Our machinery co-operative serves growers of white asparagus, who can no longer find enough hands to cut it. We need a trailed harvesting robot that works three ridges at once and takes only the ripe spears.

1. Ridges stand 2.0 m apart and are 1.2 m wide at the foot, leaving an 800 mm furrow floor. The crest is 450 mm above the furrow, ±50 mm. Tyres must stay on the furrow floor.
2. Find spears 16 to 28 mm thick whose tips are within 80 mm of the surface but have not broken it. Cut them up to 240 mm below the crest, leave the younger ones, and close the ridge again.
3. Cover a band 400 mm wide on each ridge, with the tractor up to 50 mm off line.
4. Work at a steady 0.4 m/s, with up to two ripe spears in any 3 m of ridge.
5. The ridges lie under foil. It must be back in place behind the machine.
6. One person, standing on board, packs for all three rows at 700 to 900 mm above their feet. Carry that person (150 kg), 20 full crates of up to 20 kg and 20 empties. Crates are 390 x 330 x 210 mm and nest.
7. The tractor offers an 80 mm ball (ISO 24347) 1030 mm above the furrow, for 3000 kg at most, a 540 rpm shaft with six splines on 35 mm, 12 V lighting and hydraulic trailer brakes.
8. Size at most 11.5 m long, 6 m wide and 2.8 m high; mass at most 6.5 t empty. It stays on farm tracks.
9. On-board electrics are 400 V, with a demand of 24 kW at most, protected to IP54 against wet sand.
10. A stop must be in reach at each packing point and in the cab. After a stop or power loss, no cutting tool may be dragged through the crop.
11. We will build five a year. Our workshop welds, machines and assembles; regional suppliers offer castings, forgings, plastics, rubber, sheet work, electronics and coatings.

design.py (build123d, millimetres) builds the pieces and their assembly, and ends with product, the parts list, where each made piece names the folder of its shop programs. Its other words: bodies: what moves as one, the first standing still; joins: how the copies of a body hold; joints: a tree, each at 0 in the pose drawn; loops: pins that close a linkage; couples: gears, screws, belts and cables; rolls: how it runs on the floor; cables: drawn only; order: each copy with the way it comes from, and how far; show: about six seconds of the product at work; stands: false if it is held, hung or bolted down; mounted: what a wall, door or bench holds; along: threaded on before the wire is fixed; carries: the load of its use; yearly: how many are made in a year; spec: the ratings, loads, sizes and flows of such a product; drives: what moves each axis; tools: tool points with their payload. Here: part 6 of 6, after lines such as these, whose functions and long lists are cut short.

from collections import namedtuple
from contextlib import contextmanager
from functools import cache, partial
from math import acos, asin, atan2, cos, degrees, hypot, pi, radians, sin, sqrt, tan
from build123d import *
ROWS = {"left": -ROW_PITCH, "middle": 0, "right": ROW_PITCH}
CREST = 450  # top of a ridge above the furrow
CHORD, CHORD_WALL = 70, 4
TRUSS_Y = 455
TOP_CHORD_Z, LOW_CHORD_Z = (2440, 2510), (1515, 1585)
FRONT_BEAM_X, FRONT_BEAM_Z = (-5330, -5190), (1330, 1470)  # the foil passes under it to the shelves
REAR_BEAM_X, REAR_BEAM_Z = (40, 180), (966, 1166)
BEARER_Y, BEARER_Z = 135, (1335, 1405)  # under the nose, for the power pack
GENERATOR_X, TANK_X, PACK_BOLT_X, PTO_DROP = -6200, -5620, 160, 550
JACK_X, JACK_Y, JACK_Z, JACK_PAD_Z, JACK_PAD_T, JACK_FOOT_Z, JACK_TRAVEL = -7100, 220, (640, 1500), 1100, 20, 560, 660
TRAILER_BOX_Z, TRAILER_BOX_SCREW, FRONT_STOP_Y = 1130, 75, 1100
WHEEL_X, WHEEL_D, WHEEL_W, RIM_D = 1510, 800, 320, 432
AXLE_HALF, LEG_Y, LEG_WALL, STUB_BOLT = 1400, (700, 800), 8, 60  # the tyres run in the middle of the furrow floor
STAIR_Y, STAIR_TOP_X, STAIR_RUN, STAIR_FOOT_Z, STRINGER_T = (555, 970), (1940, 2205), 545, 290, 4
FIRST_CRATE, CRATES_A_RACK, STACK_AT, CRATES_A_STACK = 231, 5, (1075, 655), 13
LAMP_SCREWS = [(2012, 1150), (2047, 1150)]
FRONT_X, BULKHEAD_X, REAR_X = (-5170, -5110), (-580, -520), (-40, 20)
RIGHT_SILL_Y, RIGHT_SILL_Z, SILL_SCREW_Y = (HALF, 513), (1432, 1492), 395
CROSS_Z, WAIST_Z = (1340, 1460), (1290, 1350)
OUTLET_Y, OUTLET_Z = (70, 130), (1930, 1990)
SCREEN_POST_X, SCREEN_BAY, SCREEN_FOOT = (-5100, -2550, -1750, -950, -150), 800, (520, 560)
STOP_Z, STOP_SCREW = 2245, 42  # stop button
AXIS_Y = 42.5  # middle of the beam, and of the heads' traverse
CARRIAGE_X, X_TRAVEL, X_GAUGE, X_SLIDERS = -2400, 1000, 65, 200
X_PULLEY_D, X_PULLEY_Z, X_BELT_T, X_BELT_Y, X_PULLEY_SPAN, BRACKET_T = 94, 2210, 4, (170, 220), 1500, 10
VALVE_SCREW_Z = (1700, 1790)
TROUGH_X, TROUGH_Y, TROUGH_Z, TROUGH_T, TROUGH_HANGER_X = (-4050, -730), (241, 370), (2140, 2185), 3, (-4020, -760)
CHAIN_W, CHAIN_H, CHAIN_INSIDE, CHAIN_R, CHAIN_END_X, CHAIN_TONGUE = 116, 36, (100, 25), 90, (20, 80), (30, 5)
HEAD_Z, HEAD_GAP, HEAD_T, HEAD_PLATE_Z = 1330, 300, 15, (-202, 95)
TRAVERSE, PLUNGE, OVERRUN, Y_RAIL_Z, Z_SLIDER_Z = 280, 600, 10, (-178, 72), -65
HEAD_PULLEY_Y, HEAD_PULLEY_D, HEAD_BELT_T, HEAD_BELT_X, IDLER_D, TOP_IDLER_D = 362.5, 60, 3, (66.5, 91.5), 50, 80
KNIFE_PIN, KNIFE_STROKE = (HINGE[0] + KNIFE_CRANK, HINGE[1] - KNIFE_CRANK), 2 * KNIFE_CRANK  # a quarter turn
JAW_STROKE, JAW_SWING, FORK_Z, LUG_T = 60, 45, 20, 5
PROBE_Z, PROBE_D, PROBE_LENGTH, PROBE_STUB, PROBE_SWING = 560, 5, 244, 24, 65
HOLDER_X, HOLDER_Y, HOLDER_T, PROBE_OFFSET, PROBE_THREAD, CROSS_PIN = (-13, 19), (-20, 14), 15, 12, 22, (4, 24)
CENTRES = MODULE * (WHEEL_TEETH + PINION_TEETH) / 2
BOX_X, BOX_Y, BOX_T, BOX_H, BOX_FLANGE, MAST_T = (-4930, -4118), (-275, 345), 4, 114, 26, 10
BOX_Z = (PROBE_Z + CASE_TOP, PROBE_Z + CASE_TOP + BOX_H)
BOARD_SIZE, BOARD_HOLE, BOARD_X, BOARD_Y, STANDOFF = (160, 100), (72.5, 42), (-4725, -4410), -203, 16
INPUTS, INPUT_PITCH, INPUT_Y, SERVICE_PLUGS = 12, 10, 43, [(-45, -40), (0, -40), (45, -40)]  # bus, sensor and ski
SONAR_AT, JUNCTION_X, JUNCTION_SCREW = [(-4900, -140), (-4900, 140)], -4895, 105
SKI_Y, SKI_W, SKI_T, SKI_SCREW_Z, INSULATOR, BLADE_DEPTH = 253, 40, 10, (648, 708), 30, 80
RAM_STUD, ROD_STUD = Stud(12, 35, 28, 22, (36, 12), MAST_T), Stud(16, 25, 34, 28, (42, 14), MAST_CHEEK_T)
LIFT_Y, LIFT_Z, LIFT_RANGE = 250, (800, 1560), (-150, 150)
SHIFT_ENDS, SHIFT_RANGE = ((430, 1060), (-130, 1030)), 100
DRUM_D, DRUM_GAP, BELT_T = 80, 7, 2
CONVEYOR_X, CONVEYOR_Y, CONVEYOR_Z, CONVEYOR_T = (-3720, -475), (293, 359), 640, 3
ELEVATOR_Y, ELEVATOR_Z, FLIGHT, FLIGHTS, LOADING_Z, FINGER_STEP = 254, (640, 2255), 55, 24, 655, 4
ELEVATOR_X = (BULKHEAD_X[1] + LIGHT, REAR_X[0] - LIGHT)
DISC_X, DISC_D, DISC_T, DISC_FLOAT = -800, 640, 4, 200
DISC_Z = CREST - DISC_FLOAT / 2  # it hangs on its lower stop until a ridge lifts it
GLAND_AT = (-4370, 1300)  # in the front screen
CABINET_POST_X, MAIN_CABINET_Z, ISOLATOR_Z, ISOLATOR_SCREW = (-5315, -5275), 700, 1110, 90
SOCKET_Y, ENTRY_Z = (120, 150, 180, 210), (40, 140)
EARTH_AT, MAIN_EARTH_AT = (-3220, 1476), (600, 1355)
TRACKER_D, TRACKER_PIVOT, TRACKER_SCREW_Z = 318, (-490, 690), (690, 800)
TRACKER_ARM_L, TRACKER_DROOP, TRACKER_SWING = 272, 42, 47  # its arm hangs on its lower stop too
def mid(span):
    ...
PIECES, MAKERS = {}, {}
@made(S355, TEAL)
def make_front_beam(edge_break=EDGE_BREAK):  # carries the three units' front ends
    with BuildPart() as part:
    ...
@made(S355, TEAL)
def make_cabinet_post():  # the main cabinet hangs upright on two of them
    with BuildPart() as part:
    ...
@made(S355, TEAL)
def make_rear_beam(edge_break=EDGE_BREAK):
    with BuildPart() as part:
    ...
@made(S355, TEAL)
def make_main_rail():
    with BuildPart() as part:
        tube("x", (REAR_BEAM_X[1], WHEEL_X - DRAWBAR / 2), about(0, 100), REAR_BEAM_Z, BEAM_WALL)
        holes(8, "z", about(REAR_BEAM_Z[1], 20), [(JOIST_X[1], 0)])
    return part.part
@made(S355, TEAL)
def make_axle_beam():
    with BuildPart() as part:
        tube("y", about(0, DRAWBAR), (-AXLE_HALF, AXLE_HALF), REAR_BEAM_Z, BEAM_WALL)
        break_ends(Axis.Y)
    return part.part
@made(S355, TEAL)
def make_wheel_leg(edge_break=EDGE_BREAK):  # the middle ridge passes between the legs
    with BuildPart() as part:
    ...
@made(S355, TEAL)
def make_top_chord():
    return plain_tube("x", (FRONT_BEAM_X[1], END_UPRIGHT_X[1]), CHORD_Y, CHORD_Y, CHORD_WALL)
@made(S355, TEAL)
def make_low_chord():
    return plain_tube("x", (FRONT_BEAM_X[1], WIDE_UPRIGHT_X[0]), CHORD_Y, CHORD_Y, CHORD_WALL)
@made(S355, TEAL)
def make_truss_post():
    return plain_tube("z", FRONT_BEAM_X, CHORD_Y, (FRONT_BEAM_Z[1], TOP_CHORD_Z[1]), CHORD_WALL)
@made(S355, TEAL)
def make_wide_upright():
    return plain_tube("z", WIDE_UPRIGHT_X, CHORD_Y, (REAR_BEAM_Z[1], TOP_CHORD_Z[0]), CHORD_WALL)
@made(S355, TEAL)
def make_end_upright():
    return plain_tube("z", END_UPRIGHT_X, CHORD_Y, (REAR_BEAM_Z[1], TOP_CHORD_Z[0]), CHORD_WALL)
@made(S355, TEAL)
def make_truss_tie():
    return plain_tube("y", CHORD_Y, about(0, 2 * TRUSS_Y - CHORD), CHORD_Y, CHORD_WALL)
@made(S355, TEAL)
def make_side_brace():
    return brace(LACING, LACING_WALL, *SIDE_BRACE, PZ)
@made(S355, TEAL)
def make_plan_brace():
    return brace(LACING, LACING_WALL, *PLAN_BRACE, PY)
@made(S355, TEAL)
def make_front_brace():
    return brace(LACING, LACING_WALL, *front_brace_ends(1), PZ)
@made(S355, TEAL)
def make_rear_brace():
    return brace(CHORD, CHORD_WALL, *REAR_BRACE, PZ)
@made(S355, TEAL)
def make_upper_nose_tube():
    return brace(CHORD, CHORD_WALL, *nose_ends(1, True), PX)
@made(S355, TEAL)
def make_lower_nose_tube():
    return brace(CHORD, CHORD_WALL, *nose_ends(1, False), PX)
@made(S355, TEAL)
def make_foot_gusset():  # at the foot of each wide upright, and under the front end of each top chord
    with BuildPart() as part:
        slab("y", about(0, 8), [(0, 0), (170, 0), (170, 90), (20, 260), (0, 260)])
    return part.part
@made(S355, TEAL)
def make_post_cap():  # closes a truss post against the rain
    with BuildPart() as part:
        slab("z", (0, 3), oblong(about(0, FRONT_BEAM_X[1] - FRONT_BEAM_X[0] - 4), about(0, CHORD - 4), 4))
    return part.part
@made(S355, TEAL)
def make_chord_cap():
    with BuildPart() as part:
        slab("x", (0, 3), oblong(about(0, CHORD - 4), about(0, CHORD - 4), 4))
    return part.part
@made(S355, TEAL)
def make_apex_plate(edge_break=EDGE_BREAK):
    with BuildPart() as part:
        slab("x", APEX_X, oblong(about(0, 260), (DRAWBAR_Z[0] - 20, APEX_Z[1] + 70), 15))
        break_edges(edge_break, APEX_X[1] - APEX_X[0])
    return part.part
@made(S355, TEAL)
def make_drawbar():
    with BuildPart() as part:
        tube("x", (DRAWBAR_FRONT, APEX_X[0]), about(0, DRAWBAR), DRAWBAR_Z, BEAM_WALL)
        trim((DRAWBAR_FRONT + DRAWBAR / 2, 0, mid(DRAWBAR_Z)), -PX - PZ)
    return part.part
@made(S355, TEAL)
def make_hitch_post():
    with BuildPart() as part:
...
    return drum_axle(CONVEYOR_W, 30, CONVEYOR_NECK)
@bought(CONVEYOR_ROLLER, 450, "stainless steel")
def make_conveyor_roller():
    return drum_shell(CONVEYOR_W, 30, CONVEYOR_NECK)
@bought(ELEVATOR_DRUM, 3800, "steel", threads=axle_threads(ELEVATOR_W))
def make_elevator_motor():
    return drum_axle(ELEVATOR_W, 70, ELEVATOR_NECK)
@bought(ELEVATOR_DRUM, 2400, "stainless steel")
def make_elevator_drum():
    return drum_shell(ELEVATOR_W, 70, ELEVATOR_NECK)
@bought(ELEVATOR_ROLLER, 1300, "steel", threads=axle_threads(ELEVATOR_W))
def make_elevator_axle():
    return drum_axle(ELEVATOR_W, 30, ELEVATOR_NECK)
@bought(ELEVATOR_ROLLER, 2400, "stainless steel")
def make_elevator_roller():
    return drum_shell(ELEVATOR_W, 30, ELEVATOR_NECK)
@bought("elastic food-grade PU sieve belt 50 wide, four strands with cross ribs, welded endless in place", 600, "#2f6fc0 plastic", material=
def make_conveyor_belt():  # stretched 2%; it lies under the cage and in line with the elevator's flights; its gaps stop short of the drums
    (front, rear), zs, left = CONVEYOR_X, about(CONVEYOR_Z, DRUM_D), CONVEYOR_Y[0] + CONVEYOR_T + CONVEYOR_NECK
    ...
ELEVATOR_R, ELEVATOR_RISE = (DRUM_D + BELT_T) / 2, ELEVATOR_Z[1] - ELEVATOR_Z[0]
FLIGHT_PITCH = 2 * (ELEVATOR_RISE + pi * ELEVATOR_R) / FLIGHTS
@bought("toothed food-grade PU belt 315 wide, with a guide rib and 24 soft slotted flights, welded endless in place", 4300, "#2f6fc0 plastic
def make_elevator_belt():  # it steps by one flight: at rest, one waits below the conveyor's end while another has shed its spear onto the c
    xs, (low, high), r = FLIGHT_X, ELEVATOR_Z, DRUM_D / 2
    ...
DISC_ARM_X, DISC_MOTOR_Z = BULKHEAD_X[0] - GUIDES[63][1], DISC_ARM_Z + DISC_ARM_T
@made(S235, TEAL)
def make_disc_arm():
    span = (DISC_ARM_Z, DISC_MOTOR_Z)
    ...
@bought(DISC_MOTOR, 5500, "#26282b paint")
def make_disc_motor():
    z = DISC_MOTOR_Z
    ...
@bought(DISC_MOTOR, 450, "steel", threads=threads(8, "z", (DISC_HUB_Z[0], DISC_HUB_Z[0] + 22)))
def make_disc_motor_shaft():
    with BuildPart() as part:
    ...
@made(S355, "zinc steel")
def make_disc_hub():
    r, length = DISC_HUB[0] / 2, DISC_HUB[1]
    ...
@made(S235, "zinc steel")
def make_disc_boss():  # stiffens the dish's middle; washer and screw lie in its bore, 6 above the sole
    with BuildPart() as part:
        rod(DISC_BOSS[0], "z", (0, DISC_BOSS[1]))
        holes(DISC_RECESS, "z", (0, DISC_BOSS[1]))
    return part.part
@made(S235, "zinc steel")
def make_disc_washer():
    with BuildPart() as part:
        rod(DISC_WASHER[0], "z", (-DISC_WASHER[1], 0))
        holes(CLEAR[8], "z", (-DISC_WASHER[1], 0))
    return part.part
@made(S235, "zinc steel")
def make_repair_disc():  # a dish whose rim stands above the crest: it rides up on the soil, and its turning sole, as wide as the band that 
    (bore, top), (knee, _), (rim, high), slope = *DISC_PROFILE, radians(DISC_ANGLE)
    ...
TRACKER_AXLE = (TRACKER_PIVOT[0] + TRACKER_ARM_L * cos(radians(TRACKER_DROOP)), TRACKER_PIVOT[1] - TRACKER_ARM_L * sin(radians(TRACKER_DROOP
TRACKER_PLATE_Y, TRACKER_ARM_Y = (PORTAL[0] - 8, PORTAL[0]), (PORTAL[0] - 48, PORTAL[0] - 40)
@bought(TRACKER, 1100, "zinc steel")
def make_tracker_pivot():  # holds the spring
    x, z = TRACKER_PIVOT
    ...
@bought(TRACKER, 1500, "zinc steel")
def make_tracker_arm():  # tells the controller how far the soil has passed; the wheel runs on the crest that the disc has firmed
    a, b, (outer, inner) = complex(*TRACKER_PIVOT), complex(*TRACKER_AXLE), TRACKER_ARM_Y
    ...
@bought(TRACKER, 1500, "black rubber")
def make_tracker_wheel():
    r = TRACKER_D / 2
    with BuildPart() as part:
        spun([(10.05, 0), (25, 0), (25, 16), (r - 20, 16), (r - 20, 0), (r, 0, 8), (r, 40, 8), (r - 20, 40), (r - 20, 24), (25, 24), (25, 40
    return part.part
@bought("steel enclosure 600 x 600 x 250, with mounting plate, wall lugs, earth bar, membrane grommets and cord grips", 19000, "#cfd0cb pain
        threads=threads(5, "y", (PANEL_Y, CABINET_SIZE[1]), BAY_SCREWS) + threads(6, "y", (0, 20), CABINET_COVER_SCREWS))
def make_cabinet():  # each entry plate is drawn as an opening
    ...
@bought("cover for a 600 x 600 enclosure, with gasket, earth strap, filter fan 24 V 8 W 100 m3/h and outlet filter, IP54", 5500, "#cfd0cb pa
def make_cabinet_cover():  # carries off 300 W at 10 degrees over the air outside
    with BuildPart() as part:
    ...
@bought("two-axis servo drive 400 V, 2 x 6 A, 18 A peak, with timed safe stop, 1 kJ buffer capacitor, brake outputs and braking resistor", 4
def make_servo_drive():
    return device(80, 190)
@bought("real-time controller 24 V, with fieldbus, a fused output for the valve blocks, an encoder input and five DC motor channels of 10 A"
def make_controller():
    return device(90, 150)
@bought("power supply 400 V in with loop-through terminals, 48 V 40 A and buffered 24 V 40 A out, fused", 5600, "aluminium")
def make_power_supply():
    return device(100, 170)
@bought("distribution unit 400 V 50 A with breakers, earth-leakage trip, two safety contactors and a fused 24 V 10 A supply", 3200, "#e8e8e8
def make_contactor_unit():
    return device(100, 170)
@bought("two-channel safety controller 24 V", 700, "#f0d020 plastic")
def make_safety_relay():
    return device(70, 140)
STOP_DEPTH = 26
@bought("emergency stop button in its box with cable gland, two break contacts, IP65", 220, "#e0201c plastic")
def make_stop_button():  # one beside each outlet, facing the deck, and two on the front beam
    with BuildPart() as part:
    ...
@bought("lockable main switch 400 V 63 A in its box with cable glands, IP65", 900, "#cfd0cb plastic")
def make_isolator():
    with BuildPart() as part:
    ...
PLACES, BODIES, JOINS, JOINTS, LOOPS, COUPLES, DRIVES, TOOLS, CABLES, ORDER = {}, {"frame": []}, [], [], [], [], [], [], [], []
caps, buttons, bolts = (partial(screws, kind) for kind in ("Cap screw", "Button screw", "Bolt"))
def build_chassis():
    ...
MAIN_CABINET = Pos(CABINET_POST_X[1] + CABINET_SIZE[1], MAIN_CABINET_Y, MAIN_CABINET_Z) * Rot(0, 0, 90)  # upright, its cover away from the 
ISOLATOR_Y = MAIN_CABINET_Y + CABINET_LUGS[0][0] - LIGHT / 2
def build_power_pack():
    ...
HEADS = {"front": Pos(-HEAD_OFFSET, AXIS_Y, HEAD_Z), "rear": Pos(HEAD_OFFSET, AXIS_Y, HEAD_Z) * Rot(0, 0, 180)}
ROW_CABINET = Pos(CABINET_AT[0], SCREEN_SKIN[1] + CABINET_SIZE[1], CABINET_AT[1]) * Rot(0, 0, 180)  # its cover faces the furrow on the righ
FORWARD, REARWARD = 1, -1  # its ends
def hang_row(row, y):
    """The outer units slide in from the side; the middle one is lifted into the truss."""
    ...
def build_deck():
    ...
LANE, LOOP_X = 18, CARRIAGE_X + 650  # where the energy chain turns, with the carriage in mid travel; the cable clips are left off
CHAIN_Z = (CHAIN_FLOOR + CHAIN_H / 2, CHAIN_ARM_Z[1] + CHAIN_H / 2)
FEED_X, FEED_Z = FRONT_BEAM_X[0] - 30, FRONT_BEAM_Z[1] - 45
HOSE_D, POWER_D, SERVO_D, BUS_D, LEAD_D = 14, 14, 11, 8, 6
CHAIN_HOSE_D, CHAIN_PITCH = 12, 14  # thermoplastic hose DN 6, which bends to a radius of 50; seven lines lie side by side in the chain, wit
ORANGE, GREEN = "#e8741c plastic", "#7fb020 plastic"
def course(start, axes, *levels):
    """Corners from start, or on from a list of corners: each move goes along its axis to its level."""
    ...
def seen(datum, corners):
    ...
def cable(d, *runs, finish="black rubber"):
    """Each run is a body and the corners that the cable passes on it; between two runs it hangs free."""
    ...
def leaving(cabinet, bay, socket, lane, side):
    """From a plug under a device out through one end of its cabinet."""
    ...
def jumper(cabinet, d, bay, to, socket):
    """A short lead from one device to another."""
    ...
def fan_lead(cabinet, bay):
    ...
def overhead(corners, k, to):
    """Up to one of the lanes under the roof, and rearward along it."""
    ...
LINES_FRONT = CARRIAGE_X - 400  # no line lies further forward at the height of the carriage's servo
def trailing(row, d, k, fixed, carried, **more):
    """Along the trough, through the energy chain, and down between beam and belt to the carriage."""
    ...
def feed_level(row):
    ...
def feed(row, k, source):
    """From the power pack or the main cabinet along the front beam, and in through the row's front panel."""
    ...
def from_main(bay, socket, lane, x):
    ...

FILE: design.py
def wire_probe_box(row):
    box, attic = f"{row} probe box", BOX_Z[1] - 16
    top, board_z = FLOOR[1] + JUNCTION_SIZE[2], FLOOR[0] + STANDOFF + BOARD_T
    outlet = lambda k: (JUNCTION_X + 12 * (k % 2) - 6, 7.5 * (k - 12), top)
    across = lambda start, end, z: [Vector(start), Vector(start[0], start[1], z), Vector(end[0], end[1], z), Vector(end)]
    for k, ((x, y), (u, v)) in enumerate(zip(PROBE_SPOTS, LEADS)):
        cable(5, (box, course(across(outlet(k), (u, v + 1.2, PROBE_Z + CENTRES), attic - 6 * (k % 3)), "x", x + 21)))
        terminal = (BOARD_X[k // INPUTS] + INPUT_PITCH * (k % INPUTS - (INPUTS - 1) / 2), BOARD_Y + INPUT_Y, board_z)
        lead = course(across(terminal, (u, v - 2.8, BOX_Z[0] - 14), attic - 24 - 3 * (k % 4)), "yx", y - 2, x + 10)
        stub = course((x - PROBE_OFFSET, y, PROBE_Z + PROBE_STUB + 4), "z", PROBE_Z + PROBE_STUB)
        cable(2, (box, lead), (f"{row} probe {k + 1}", stub), finish="#e0201c plastic")
    for x, side, sonar, ski in zip(BOARD_X, (-1, 1), SONAR_AT, SKI_LEADS):
        bus, echo, signal = ((x + u, BOARD_Y + v, board_z) for u, v in SERVICE_PLUGS)
        cable(5, (box, across(outlet(23.5 + side / 2), bus, attic)))
        cable(4, (box, across((*sonar, FLOOR[1] + 22), echo, attic - 8)))
        cable(3, (box, course(across(signal, (BOX_X[0] + 14, *ski), attic - 4), "xyx", SKI_X + 11, side * (SKI_Y - 15), SKI_X)))
    for bay, d in enumerate((16, BUS_D)):  # 48 V in 2 x 10 mm2; 24 V and fieldbus
        fixed = course(riser(bay, bay, 2), "zxz", CROSS_Z[1] - 30 + LANE * bay, FRONT_X[1] + 110, CROSS_Z[0] - 70)
        cable(d, ("frame", fixed), (box, course((BOX_INLET[0] - 3, BOX_INLET[1] + 16 * bay - 7, BOX_Z[1] + 60), "zy", top - 10 - 14 * bay, JUNCTION_SIZE[1] / 2)))


def riser(bay, socket, lane):
    """From the row's cabinet forward and up to the grommet in the screen, and in under the hood."""
    x, z = GLAND_AT
    return course(leaving(ROW_CABINET, bay, socket, lane, FORWARD), "xzy", x + LANE * (lane - 1.5), z + LANE * (1.5 - socket), 340 - SOCKET_Y[socket])


def hose(row, k):
    index = list(ROWS).index(row)
    manifold = course((TANK_X - 120 + 60 * k, 300, BEARER_Z[0] - 180 + 50 * index), "yzx", 360 + LANE * index, feed_level(row), FEED_X - LANE * k)
    return course(feed(row, k, manifold), "x", FRONT_X[1] + 30 + 10 * k)


def wire_carriage(row):
    ports, plugs, rise = [], [], 2000 - HEAD_Z
    for n, head in enumerate(HEADS.values()):
        inward = lambda corners: seen(Pos(CARRIAGE_X, 0, 0) * head, corners)[::-1]
        for m, side in enumerate((-1, 1)):
            socket = inward(course((SERVO_SOCKET[1] - HEAD_SERVO_L - HEAD_T, side * (HEAD_PULLEY_Y - SERVO_SOCKET[0]), 0), "yz", side * 200, 200))
            trailing(row, SERVO_D, 2 * n + m, riser(3 + n, 2 + m, n), socket, finish=ORANGE)
        ports.append([inward(course((LEG_X[0] - VALVE_T, y, mid(VALVE_SCREW_Z) + z - HEAD_Z), "xz", LEG_X[0] - VALVE_T - 70 + z, rise)) for z in (-15, 15) for y in (-12, 12)])
        plugs.append([inward(course((x, 85, mid(VALVE_SCREW_Z) - HEAD_Z), "yz", 120, rise)) for x in VALVE_X])
    lines = [(BUS_D, riser(1, 0, 1), plugs[0][0], plugs[0][1], plugs[1][1])]  # 24 V and fieldbus, pressure and return: each to the front valve block, and on to the rear one
    lines += [(CHAIN_HOSE_D, hose(row, k), ports[0][k], ports[0][2 + k], ports[1][2 + k]) for k in range(2)]
    for k, (d, source, first, front, rear) in enumerate(lines):
        over = (AXIS_Y - 115 - LANE * k, CARRIAGE_Z[0] - 35)
        trailing(row, d, 4 + k, source, first)
        cable(d, (f"{row} carriage", [*front[::-1], (max(front[0].X, LINES_FRONT), *over), (rear[0].X, *over), *rear]))
    for side in (-1, 1):  # the energy chain's side links
        low, high = (course((CARRIAGE_X + CHAIN_END_X[1], mid(TROUGH_Y) + side * (CHAIN_W + CHAIN_INSIDE[0]) / 4, z), "x", LOOP_X) for z in CHAIN_Z)
        cable((CHAIN_W - CHAIN_INSIDE[0]) / 2, ("frame", low), (f"{row} carriage", high[::-1]), finish="black plastic")
    socket = (CARRIAGE_X - X_PULLEY_SPAN - SERVO_SOCKET[0], BRACKET_Y[0] + SERVO_SOCKET[1] - CARRIAGE_SERVO_L, X_PULLEY_Z)
    cable(SERVO_D, ("frame", course(riser(2, 2, 2), "zyx", *socket[::-1])), finish=ORANGE)
    cord, wheel = (mid(X_BELT_Y), X_PULLEY_Z + X_PULLEY_D / 2 + X_BELT_T / 2), CARRIAGE_X - X_PULLEY_SPAN
    cable(1, (f"{row} carriage", course((CARRIAGE_X, *cord), "x", CARRIAGE_X - 80)), (f"{row} carriage pulley", course((wheel + 2, *cord), "x", wheel)))


def wire_row(row):
    index = list(ROWS).index(row)
    for bay, (d, main_bay) in enumerate(((POWER_D, 0), (BUS_D, 2))):
        outside = feed(row, 4 + bay, from_main(main_bay, index, main_bay, FEED_X - LANE * (4 + bay)))
        cable(d, ("frame", outside + course(riser(bay, bay, 0), "z", outside[-1].Z)[::-1]))
    button = course((REAR_X[1] + STOP_DEPTH / 2, mid(OUTLET_Y) + 22, STOP_Z), "yxzxyx", STOP_LEAD[0], REAR_X[0] - 26, STOP_Z + 45, ELEVATOR_X[0] - 20, OUTLET_Y[1] + 55, BULKHEAD_X[0] - 90)
    relay = course(feed(row, 6, from_main(1, index, 1, FEED_X - 6 * LANE)), "x", FRONT_X[1] + 15)
    cable(LEAD_D, ("frame", overhead(button, 3, relay[-1].X) + relay[::-1]))
    for bay, to in ((0, 2), (2, 3), (3, 4)):
        jumper(ROW_CABINET, POWER_D, bay, to, 3)  # 400 V, from the supply's terminals to the drives
    jumper(ROW_CABINET, BUS_D, 0, 1, 1)  # 24 V
    for bay in range(1, 4):
        jumper(ROW_CABINET, BUS_D, bay, bay + 1, 2)  # 24 V, fieldbus and safe stop
    fan_lead(ROW_CABINET, 1)
    cable(LEAD_D, ("frame", course(leaving(ROW_CABINET, 0, 3, 3, REARWARD), "xzy", EARTH_AT[0] + 8, EARTH_AT[1], RIGHT_SILL_Y[1])), finish=GREEN)
    wire_carriage(row)
    wire_probe_box(row)
    for k, y in enumerate((-16, 16)):
        fixed = course(overhead(hose(row, 2 + k), k, BULKHEAD_X[0] - 30 - LANE * k), "z", CROSS_Z[0] - 170)
        cable(HOSE_D, ("frame", fixed), (f"{row} disc float", course((DISC_X - 115, y, DISC_MOTOR_Z + 200), "zx", DISC_MOTOR_Z + 50, DISC_X - 55)))
    gap = ELEVATOR_X[0] + 12
    cable(LEAD_D, ("frame", course(overhead(riser(1, 3, 2), 2, gap - 160), "zxy", ELEVATOR_Z[1], gap, ELEVATOR_Y - 10)))
    down = course(riser(1, 0, 3), "zyxyz", CROSS_Z[0] + 40, 345, MAST_TUBE_X[1] + 30, SCREEN_Y[0] - 10, mid(SCREEN_FOOT))
    cable(LEAD_D, ("frame", course(down, "xyz", CONVEYOR_X[1], CONVEYOR_Y[1] - CONVEYOR_T - DRUM_GAP / 2, CONVEYOR_Z - 10)))
    encoder = course((TRACKER_AXLE[0], TRACKER_ARM_Y[1] + 25, TRACKER_AXLE[1] + 90), "z", TRACKER_AXLE[1] + 29)
    cable(LEAD_D, ("frame", course(overhead(riser(1, 2, 3), 4, BULKHEAD_X[0] - 70), "zyx", CROSS_Z[0] - 200, PORTAL[0] - 15, TRACKER_PIVOT[0])), (f"{row} tracker arm", encoder))
    motor = MAST_X[0] - RAM_STUD.reach - 70
    for k, y in enumerate((-LIFT_Y, LIFT_Y)):
        cable(LEAD_D, ("frame", course(riser(1, 3 - 2 * k, 3), "zyz", LIFT_Z[1] + 60, y + 60 - 40 * k, LIFT_Z[1] - 20)), (f"{row} lift {k + 1}", course((motor - 20, y, LIFT_Z[1] - 140), "x", motor)))
    (y, z), x = SHIFT_ENDS[0], MAST_X[1] + RAM_STUD.reach + 48
    cable(LEAD_D, ("frame", course(riser(1, 1, 1), "zyxz", CROSS_Z[0] + 60, 325, x, z + 140)), (f"{row} shift", course((x, y - 140, z + 40), "z", z + 10)))


def wire_machine():
    floor = BEARER_Z[0]
    terminals = (GENERATOR_X + 120, 240, floor - 220)
    switch = (mid(CABINET_POST_X), ISOLATOR_Y - 40)
    cable(20, ("frame", course((*switch, ISOLATOR_Z + 75), "zxzy", ISOLATOR_Z + 160, terminals[0], terminals[2], terminals[1])))
    cable(20, ("frame", course(leaving(MAIN_CABINET, 0, 3, 1, -1), "yxyz", 520, switch[0], switch[1], ISOLATOR_Z - 75)))
    for bay in range(2):
        jumper(MAIN_CABINET, BUS_D, bay, bay + 1, 3)
    for side in (-1, 1):
        button = (FRONT_BEAM_X[0] + 48, side * FRONT_STOP_Y, FRONT_BEAM_Z[1] + 15)
        cable(LEAD_D, ("frame", course(from_main(1, 0, 2 + (side > 0), FEED_X - 7 * LANE), "zyzx", FEED_Z, button[1], button[2], button[0])))
    fan_lead(MAIN_CABINET, 2)
    earth = course(leaving(MAIN_CABINET, 0, 3, 2, -1), "yxzx", MAIN_EARTH_AT[0] + 10, FRONT_BEAM_X[0] - 60, MAIN_EARTH_AT[1], FRONT_BEAM_X[0])
    cable(BUS_D, ("frame", earth), finish=GREEN)
    cable(BUS_D, ("frame", course(leaving(MAIN_CABINET, 1, 3, 2, -1), "yxzy", 500, TANK_X + 135, floor - 150, 300)))  # dump valve and cooler
    for side, d in ((1, 42), (-1, 22)):  # suction and pressure
        cable(d, ("frame", course((GENERATOR_X + PUMP_AT[0] + 70, side * 40, floor + PUMP_AT[1]), "yxz", side * 205, TANK_X, floor - 350)))
    lamp_x, lamp_y, lamp_z = LAMP_SCREWS[0][0] - LAMP_HOLES[0][0] - 50, STAIR_Y[1] + 100, LAMP_SCREWS[0][1] - LAMP_HOLES[0][1]
    from_hitch = lambda k: course((JACK_X + 80, mid(TRAILER_BOX_Y), TRAILER_BOX_Z + 30 * (k - 1.5)), "xyzx", JACK_X + 150, -BEARER_Y - 50 - 15 * k, mid(BEARER_Z), FEED_X - 8 * LANE)
    to_rear = lambda k: course(from_hitch(k), "zyzxz", FEED_Z + 20, -TRUSS_Y - CHORD / 2 - 7 - 14 * k, LOW_CHORD_Z[0] - 10, REAR_BEAM_X[0] - 10, REAR_BEAM_Z[0] - 10 - 14 * k)
    cab = from_hitch(3)[-2::-1]
    cable(BUS_D, ("frame", course(from_main(1, 3, 3, FEED_X - 9 * LANE), "zyz", FEED_Z, cab[0].Y, cab[0].Z) + cab))  # to the cab: stop button, horn and terminal
    for k in (1, 2):  # service brake, and release of the parking brake
        tee, z = course(to_rear(k), "x", WHEEL_X - 115), WHEEL_D / 2 + 60 - 30 * k
        for side in (-1, 1):
            cable(10, ("frame", course(tee if side < 0 else tee[-1], "yzy", side * (LEG_Y[0] + 30 * k), z, side * (LEG_Y[1] + 100))))
    cable(BUS_D, ("frame", course(to_rear(0), "xzyx", lamp_x - 65, lamp_z, -lamp_y, lamp_x)))
    cable(BUS_D, ("frame", course((lamp_x, -lamp_y, lamp_z - 25), "xyx", lamp_x - 85, lamp_y, lamp_x)))


build_chassis()
for row_name, row_y in ROWS.items():
    hang_row(row_name, row_y)
build_power_pack()
build_deck()
wire_machine()

def copies(name):
    shape = MAKERS[name]()
    return [at * shape for at in PLACES[name]]


GROUND_SPEED = 400  # mm a second


def scene(start, seconds, moves):
    clock = round(start + seconds, 1)
    turning = {"conveyor": 720 * clock, "disc": -720 * clock, "tracker": round(degrees(2 * GROUND_SPEED * clock / TRACKER_D))}
    in_rows = {f"{row} {name}": value for row in ROWS for name, value in {**turning, **moves}.items()}
    return {"move": {"roll": GROUND_SPEED * clock, "power take-off": 1080 * clock, **in_rows}, "seconds": seconds, "steady": True}


def on_crest(rise):
    """Disc and measuring wheel ride on a crest that is so much higher than usual."""
    droop = degrees(asin((TRACKER_PIVOT[1] - CREST - rise - TRACKER_D / 2) / TRACKER_ARM_L))
    return {"disc float": CREST + rise - DISC_Z, "tracker arm": round(TRACKER_DROOP - droop)}


SHUT, UPRIGHT, SHAKE, ONE_FLIGHT = 0, KNIFE_STROKE, 40, round(degrees(FLIGHT_PITCH / ELEVATOR_R))
SCENES = [  # the heads take turns: one cuts while the other unloads
    (1.0, {"carriage": -900, "front traverse": -80, "rear traverse": -160, "front knife": UPRIGHT, "rear knife": UPRIGHT,
           "probe 10": PROBE_SWING, "lift 1 ram": -30, "lift 2 ram": -30, "shift ram": 30, **on_crest(0)}),  # a probe feels a spear and swings clear
    (0.5, {"carriage": -700, "front plunge": PLUNGE, "probe 10": 0, "probe 22": PROBE_SWING, "elevator": ONE_FLIGHT}),  # the carriage stands still over the soil
    (0.4, {"carriage": -540, "front knife": SHUT, "probe 22": 0}),  # the blade cuts, and shuts the cage
    (0.5, {"carriage": -340, "front plunge": 0, **on_crest(60), "elevator": 2 * ONE_FLIGHT}),
    (0.3, {"carriage": -100, "front plunge": SHAKE}),  # on to the next spear, shaking the sand out
    (0.5, {"carriage": 100, "front plunge": 0, "rear plunge": PLUNGE, **on_crest(-40)}),
    (0.4, {"carriage": 260, "front traverse": TRAVERSE, "rear knife": SHUT}),
    (0.5, {"carriage": 460, "front rake": JAW_STROKE, "rear plunge": 0, **on_crest(0), "elevator": 3 * ONE_FLIGHT}),  # the jaw rakes the spear onto the conveyor
    (0.5, {"carriage": 800, "front rake": 0, "rear traverse": -TRAVERSE}),
    (0.4, {"carriage": 800, "front traverse": 0, "rear rake": JAW_STROKE}),
    (1.0, {"carriage": 0, "rear traverse": 0, "rear rake": 0, "lift 1 ram": 0, "lift 2 ram": 0, "shift ram": 0, "elevator": 4 * ONE_FLIGHT}),
]

if __name__ == "__main__":
    assembly = Compound(children=[
        *copies("Rear beam"),  # Rear beam
        *copies("Main rail"),  # Main rail
        *copies("Axle beam"),  # Axle beam
        *copies("Wheel leg"),  # Wheel leg
        *copies("Wide upright"),  # Wide upright
        *copies("End upright"),  # End upright
        *copies("Foot gusset"),  # Foot gusset
        *copies("Top chord"),  # Top chord
        *copies("Low chord"),  # Low chord
        *copies("Chord cap"),  # Chord cap
        *copies("Rear brace"),  # Rear brace
        *copies("Truss post"),  # Truss post
        *copies("Post cap"),  # Post cap
        *copies("Side brace"),  # Side brace
        *copies("Front beam"),  # Front beam
        *copies("Truss tie"),  # Truss tie
        *copies("Plan brace"),  # Plan brace
        *copies("Front brace"),  # Front brace
        *copies("Lower nose tube"),  # Lower nose tube
        *copies("Upper nose tube"),  # Upper nose tube
        *copies("Apex plate"),  # Apex plate
        *copies("Drawbar"),  # Drawbar
        *copies("Hitch post"),  # Hitch post
        *copies("Hitch plate"),  # Hitch plate
        *copies("Pack bearer"),  # Pack bearer
        *copies("Jack pad"),  # Jack pad
        *copies("Cabinet post"),  # Cabinet post
        *copies("Towing eye"),  # Towing eye
        *copies("Bolt M16x50"),  # Bolt M16x50
        *copies("Jack"),  # Jack
        *copies("Jack leg"),  # Jack leg
        *copies("Bolt M16x35"),  # Bolt M16x35
        *copies("Trailer box"),  # Trailer box
        *copies("Cap screw M6x12"),  # Cap screw M6x12
        *copies("Stub axle"),  # Stub axle
        *copies("Wheel hub"),  # Wheel hub
        *copies("Cap screw M16x30"),  # Cap screw M16x30
        *copies("Wheel rim"),  # Wheel rim
        *copies("Tyre"),  # Tyre
        *copies("Wheel bolt"),  # Wheel bolt
        *copies("Carriage beam"),  # Carriage beam
        *copies("Portal head"),  # Portal head
        *copies("Rafter"),  # Rafter
        *copies("Left post"),  # Left post
        *copies("Right post"),  # Right post
        *copies("Cross tube"),  # Cross tube
        *copies("Hanger pad"),  # Hanger pad
        *copies("Seam rail"),  # Seam rail
        *copies("Left sill"),  # Left sill
        *copies("Finger strip"),  # Finger strip
        *copies("Outlet rail"),  # Outlet rail
        *copies("Rear left post"),  # Rear left post
        *copies("Outlet sill"),  # Outlet sill
        *copies("Outlet post"),  # Outlet post
        *copies("Rear head"),  # Rear head
        *copies("Rear right post"),  # Rear right post
        *copies("Rear waist"),  # Rear waist
        *copies("Front elevator mast"),  # Front elevator mast
        *copies("Rear elevator mast"),  # Rear elevator mast
        *copies("Disc post"),  # Disc post
        *copies("Right sill"),  # Right sill
        *copies("Screen post"),  # Screen post
        *copies("Cabinet bearer"),  # Cabinet bearer
        *copies("Screen foot rail"),  # Screen foot rail
        *copies("Guard stay"),  # Guard stay
        *copies("Guard rail"),  # Guard rail
        *copies("Entry cheek"),  # Entry cheek
        *copies("Fairlead bracket"),  # Fairlead bracket
        *copies("Guard post"),  # Guard post
        *copies("Guard joint post"),  # Guard joint post
        *copies("Guard notch rail"),  # Guard notch rail
        *copies("Guard foot rail"),  # Guard foot rail
        *copies("Guard end"),  # Guard end
        *copies("Guard skid"),  # Guard skid
        *copies("Foil lifter"),  # Foil lifter
        *copies("Lifter shoe"),  # Lifter shoe
        *copies("Bow knee"),  # Bow knee
        *copies("Foil finger"),  # Foil finger
        *copies("Foil bow"),  # Foil bow
        *copies("Lift bridge"),  # Lift bridge
        *copies("Shift lug"),  # Shift lug
        *copies("Rod anchor"),  # Rod anchor
        *copies("Motor bracket"),  # Motor bracket
        *copies("Idler bracket"),  # Idler bracket
        *copies("Trough hanger"),  # Trough hanger
        *copies("Chain trough"),  # Chain trough
        *copies("Tube plug"),  # Tube plug
        *copies("Foil beam"),  # Foil beam
        *copies("Foil beam cap"),  # Foil beam cap
        *copies("Foil beam lug"),  # Foil beam lug
        *copies("Rear panel"),  # Rear panel
        *copies("Lead grommet"),  # Lead grommet
        *copies("Button screw M6x12"),  # Button screw M6x12
        *copies("Outlet liner"),  # Outlet liner
        *copies("Outlet cheek"),  # Outlet cheek
        *copies("Spear tray"),  # Spear tray
        *copies("Tray end"),  # Tray end
        *copies("Button screw M6x16"),  # Button screw M6x16
        *copies("Spear comb"),  # Spear comb
        *copies("Lock nut M6"),  # Lock nut M6
        *copies("Elevator axle"),  # Elevator axle
        *copies("Elevator roller"),  # Elevator roller
        *copies("Drum shim"),  # Drum shim
        *copies("Cap screw M8x20"),  # Cap screw M8x20
        *copies("Elevator motor"),  # Elevator motor
        *copies("Elevator drum"),  # Elevator drum
        *copies("Elevator belt"),  # Elevator belt
        *copies("Carriage rail"),  # Carriage rail
        *copies("Carriage slider"),  # Carriage slider
        *copies("Button screw M8x16"),  # Button screw M8x16
        *copies("Carriage plate"),  # Carriage plate
        *copies("Carriage tie"),  # Carriage tie
        *copies("Carriage leg"),  # Carriage leg
        *copies("Cap screw M8x25"),  # Cap screw M8x25
        *copies("Head plate"),  # Head plate
        *copies("Dowel 8x20"),  # Dowel 8x20
        *copies("Traverse rail"),  # Traverse rail
        *copies("Traverse slider"),  # Traverse slider
        *copies("Cross slide"),  # Cross slide
        *copies("Button screw M8x25"),  # Button screw M8x25
        *copies("Slide idler"),  # Slide idler
        *copies("Column"),  # Column
        *copies("Plunge rail"),  # Plunge rail
        *copies("Plunge slider"),  # Plunge slider
        *copies("Cap screw M8x12"),  # Cap screw M8x12
        *copies("Column idler"),  # Column idler
        *copies("Lock nut M8"),  # Lock nut M8
        *copies("Cage"),  # Cage
        *copies("Pivot boss"),  # Pivot boss
        *copies("Cylinder lug"),  # Cylinder lug
        *copies("Pivot bush"),  # Pivot bush
        *copies("Jaw bar"),  # Jaw bar
        *copies("Jaw tine"),  # Jaw tine
        *copies("Jaw cheek"),  # Jaw cheek
        *copies("Pivot pin"),  # Pivot pin
        *copies("Lock nut M10"),  # Lock nut M10
        *copies("Blade seat"),  # Blade seat
        *copies("Knife lug"),  # Knife lug
        *copies("Lug bush"),  # Lug bush
        *copies("Blade"),  # Blade
        *copies("Button screw M5x8"),  # Button screw M5x8
        *copies("Hinge pin"),  # Hinge pin
        *copies("Knife cylinder"),  # Knife cylinder
        *copies("Knife ram"),  # Knife ram
        *copies("Knife rod"),  # Knife rod
        *copies("Rod bush"),  # Rod bush
        *copies("Dowel 6x20"),  # Dowel 6x20
        *copies("Jaw cylinder"),  # Jaw cylinder
        *copies("Jaw ram"),  # Jaw ram
        *copies("Crank pin"),  # Crank pin
        *copies("Fork pin"),  # Fork pin
        *copies("Anchor spacer"),  # Anchor spacer
        *copies("Belt anchor"),  # Belt anchor
        *copies("Head clamp"),  # Head clamp
        *copies("Cap screw M5x16"),  # Cap screw M5x16
        *copies("Cap screw M8x100"),  # Cap screw M8x100
        *copies("Head servo"),  # Head servo
        *copies("Head servo shaft"),  # Head servo shaft
        *copies("Cap screw M8x30"),  # Cap screw M8x30
        *copies("Head pulley"),  # Head pulley
        *copies("Knife valve"),  # Knife valve
        *copies("Cap screw M6x90"),  # Cap screw M6x90
        *copies("Carriage servo"),  # Carriage servo
        *copies("Carriage servo shaft"),  # Carriage servo shaft
        *copies("Carriage pulley"),  # Carriage pulley
        *copies("Idler axle"),  # Idler axle
        *copies("Idler pulley"),  # Idler pulley
        *copies("Bolt M12x30"),  # Bolt M12x30
        *copies("Carriage clamp"),  # Carriage clamp
        *copies("Carriage belt"),  # Carriage belt
        *copies("Chain end"),  # Chain end
        *copies("Button screw M5x10"),  # Button screw M5x10
        *copies("Chain arm"),  # Chain arm
        *copies("Cap screw M8x120"),  # Cap screw M8x120
        *copies("Button screw M5x16"),  # Button screw M5x16
        *copies("Conveyor bed"),  # Conveyor bed
        *copies("Conveyor bar"),  # Conveyor bar
        *copies("Conveyor wall"),  # Conveyor wall
        *copies("Conveyor axle"),  # Conveyor axle
        *copies("Conveyor roller"),  # Conveyor roller
        *copies("Cap screw M8x16"),  # Cap screw M8x16
        *copies("Conveyor motor"),  # Conveyor motor
        *copies("Conveyor drum"),  # Conveyor drum
        *copies("Conveyor belt"),  # Conveyor belt
        *copies("Disc rail"),  # Disc rail
        *copies("Disc slider"),  # Disc slider
        *copies("Disc arm"),  # Disc arm
        *copies("Disc motor"),  # Disc motor
        *copies("Disc motor shaft"),  # Disc motor shaft
        *copies("Cap screw M10x25"),  # Cap screw M10x25
        *copies("Repair disc"),  # Repair disc
        *copies("Disc boss"),  # Disc boss
        *copies("Disc hub"),  # Disc hub
        *copies("Disc washer"),  # Disc washer
        *copies("Button screw M8x20"),  # Button screw M8x20
        *copies("Tracker pivot"),  # Tracker pivot
        *copies("Tracker arm"),  # Tracker arm
        *copies("Tracker wheel"),  # Tracker wheel
        *copies("Box tray"),  # Box tray
        *copies("Box front"),  # Box front
        *copies("Box mast"),  # Box mast
        *copies("Mast tube"),  # Mast tube
        *copies("Mast tube cap"),  # Mast tube cap
        *copies("Mast rib"),  # Mast rib
        *copies("Mast cheek"),  # Mast cheek
        *copies("Box ledge"),  # Box ledge
        *copies("Standoff"),  # Standoff
        *copies("Gear case"),  # Gear case
        *copies("Pivot bearing"),  # Pivot bearing
        *copies("Probe wheel"),  # Probe wheel
        *copies("Gear lid"),  # Gear lid
        *copies("Probe motor"),  # Probe motor
        *copies("Probe pinion"),  # Probe pinion
        *copies("Cap screw M4x16"),  # Cap screw M4x16
        *copies("Probe holder"),  # Probe holder
        *copies("Dowel 4x24"),  # Dowel 4x24
        *copies("Probe"),  # Probe
        *copies("Lock nut M5"),  # Lock nut M5
        *copies("Cap screw M6x16"),  # Cap screw M6x16
        *copies("Junction block"),  # Junction block
        *copies("Sonar"),  # Sonar
        *copies("Probe board"),  # Probe board
        *copies("Cap screw M4x8"),  # Cap screw M4x8
        *copies("Insulator"),  # Insulator
        *copies("Ski"),  # Ski
        *copies("Ski blade"),  # Ski blade
        *copies("Box gasket"),  # Box gasket
        *copies("Box lid"),  # Box lid
        *copies("Box grommet"),  # Box grommet
        *copies("Tie rod"),  # Tie rod
        *copies("Rod stud"),  # Rod stud
        *copies("Lock nut M16"),  # Lock nut M16
        *copies("Lift actuator"),  # Lift actuator
        *copies("Lift stud"),  # Lift stud
        *copies("Lift ram"),  # Lift ram
        *copies("Lock nut M12"),  # Lock nut M12
        *copies("Shift actuator"),  # Shift actuator
        *copies("Shift stud"),  # Shift stud
        *copies("Shift ram"),  # Shift ram
        *copies("Hood roof"),  # Hood roof
        *copies("Clinch nut"),  # Clinch nut
        *copies("Hatch"),  # Hatch
        *copies("Button screw M6x10"),  # Button screw M6x10
        *copies("Hood door"),  # Hood door
        *copies("Side panel"),  # Side panel
        *copies("End panel"),  # End panel
        *copies("End strip"),  # End strip
        *copies("Front panel"),  # Front panel
        *copies("Inlet grommet"),  # Inlet grommet
        *copies("Side guard"),  # Side guard
        *copies("Middle guard"),  # Middle guard
        *copies("Rear guard"),  # Rear guard
        *copies("Panel screw"),  # Panel screw
        *copies("Front screen"),  # Front screen
        *copies("Right screen"),  # Right screen
        *copies("Foil shelf"),  # Foil shelf
        *copies("Inner roller cheek"),  # Inner roller cheek
        *copies("Foil chute"),  # Foil chute
        *copies("Foil roller"),  # Foil roller
        *copies("Outer roller cheek"),  # Outer roller cheek
        *copies("Cheek pad"),  # Cheek pad
        *copies("Cap screw M6x25"),  # Cap screw M6x25
        *copies("Stop button"),  # Stop button
        *copies("Cap screw M5x10"),  # Cap screw M5x10
        *copies("Cap screw M6x10"),  # Cap screw M6x10
        *copies("Cabinet"),  # Cabinet
        *copies("Power supply"),  # Power supply
        *copies("Controller"),  # Controller
        *copies("Servo drive"),  # Servo drive
        *copies("Cap screw M5x12"),  # Cap screw M5x12
        *copies("Cabinet cover"),  # Cabinet cover
        *copies("Hanger shim"),  # Hanger shim
        *copies("Hoop strap"),  # Hoop strap
        *copies("Foil hoop"),  # Foil hoop
        *copies("Generator"),  # Generator
        *copies("Generator shaft"),  # Generator shaft
        *copies("Cap screw M12x25"),  # Cap screw M12x25
        *copies("Pump"),  # Pump
        *copies("Cap screw M10x35"),  # Cap screw M10x35
        *copies("Drive shaft"),  # Drive shaft
        *copies("Shaft guard"),  # Shaft guard
        *copies("Oil tank"),  # Oil tank
        *copies("Cap screw M8x10"),  # Cap screw M8x10
        *copies("Contactor unit"),  # Contactor unit
        *copies("Safety relay"),  # Safety relay
        *copies("Isolator"),  # Isolator
        *copies("Front deck plate"),  # Front deck plate
        *copies("Rear deck plate"),  # Rear deck plate
        *copies("Wing joist"),  # Wing joist
        *copies("Centre joist"),  # Centre joist
        *copies("Long joist"),  # Long joist
        *copies("Rear joist"),  # Rear joist
        *copies("Landing joist"),  # Landing joist
        *copies("Long deck tie"),  # Long deck tie
        *copies("Middle deck tie"),  # Middle deck tie
        *copies("Short deck tie"),  # Short deck tie
        *copies("Stair head"),  # Stair head
        *copies("Left stair tie"),  # Left stair tie
        *copies("Joist cap"),  # Joist cap
        *copies("Post pad"),  # Post pad
        *copies("Right stair tie"),  # Right stair tie
        *copies("Rack bed"),  # Rack bed
        *copies("Rack side"),  # Rack side
        *copies("Rack catch"),  # Rack catch
        *copies("Post collar"),  # Post collar
        *copies("Side handrail"),  # Side handrail
        *copies("Side knee rail"),  # Side knee rail
        *copies("Rear handrail"),  # Rear handrail
        *copies("Rear knee rail"),  # Rear knee rail
        *copies("Landing handrail"),  # Landing handrail
        *copies("Landing knee rail"),  # Landing knee rail
        *copies("Stringer"),  # Stringer
        *copies("Tread"),  # Tread
        *copies("Rear lamp"),  # Rear lamp
        *copies("Lamp lens"),  # Lamp lens
        *copies("Cap screw M10x20"),  # Cap screw M10x20
        *copies("Warning board"),  # Warning board
        *copies("Crate"),  # Crate
    ])

product = {
    "name": "Three-row selective asparagus harvester",
    "yearly": 5,
    "pieces": {name: PIECES[name] for name in PLACES},
    "bodies": BODIES,
    "joins": JOINS,
    "joints": JOINTS,
    "loops": LOOPS,
    "couples": COUPLES,
    "drives": DRIVES,
    "tools": TOOLS,
    # 400 V, 43 A: generator > lockable main switch > safety contactors > each row (4 x 2.5 mm2, 16 A) > its power supply's terminals > three servo drives.
    #   The drives feed the carriage servo and the four head servos, one orange cable each for power, brake and encoder.
    # 48 V, 40 A: row power supply > junction block in the probe box > 23 probe motors (2.9 A rated, 3.6 A peak; holding still they draw a fifth of it), on the fieldbus.
    # 24 V, 40 A: row power supply > controller > one lead to both valve blocks, which read their four cylinders' position sensors; three actuators, two belt motors, the fan and the measuring wheel;
    #   and through the junction block's two 24 V ways > two probe boards > 23 probes, two skis and two ultrasonic sensors.
    # 24 V, 10 A in the main cabinet: safety controller, main controller, fan, dump valve and oil cooler.
    #   Any of the five stop buttons, the one in the cab or a loss of power opens the contactors and the dump valve, and sounds the horn in the cab.
    #   The drives first lift the knives out of the soil from their capacitors (300 J a head, 0.5 s); then the torque goes off and the brakes of heads and carriage close.
    # 12 V, 10 A: the tractor's 7-pin lead > trailer box > both rear lamps.
    # Brakes: the tractor's two hoses > trailer box > both stub axles; uncoupled or torn off, springs apply them.
    # Earth: the generator's star point > main cabinet > a screw of its own in the front beam; each row's cable > its cabinet > a screw in the right sill.
    # Oil, 44 l/min at 60 bar, relief at 100: pump > tank's manifold > valve blocks and their cylinders, and the disc motors > cooler, filter, tank.
    "cables": CABLES,
    "order": ORDER,
    "stands": False,
    "mounted": ["Towing eye-1"],  # it hangs in the tractor's hitch, where it can swivel
    "rolls": {"along": [-1, 0, 0], "wheels": [["left wheel", "Tyre-1"], ["right wheel", "Tyre-2"]]},
    "carries": [{"on": ["Front deck plate-1"], "newtons": 1500}, *[{"on": [f"Rack bed-{k}"], "newtons": 200 * CRATES_A_RACK} for k in range(1, 5)]],  # the operator and full crates
    "show": [scene(sum(t for t, _ in SCENES[:k]), *SCENES[k]) for k in range(len(SCENES))],
    "spec": {"grams": 5500000, "volts": 400, "watts": 24000, "ip": 54},
}
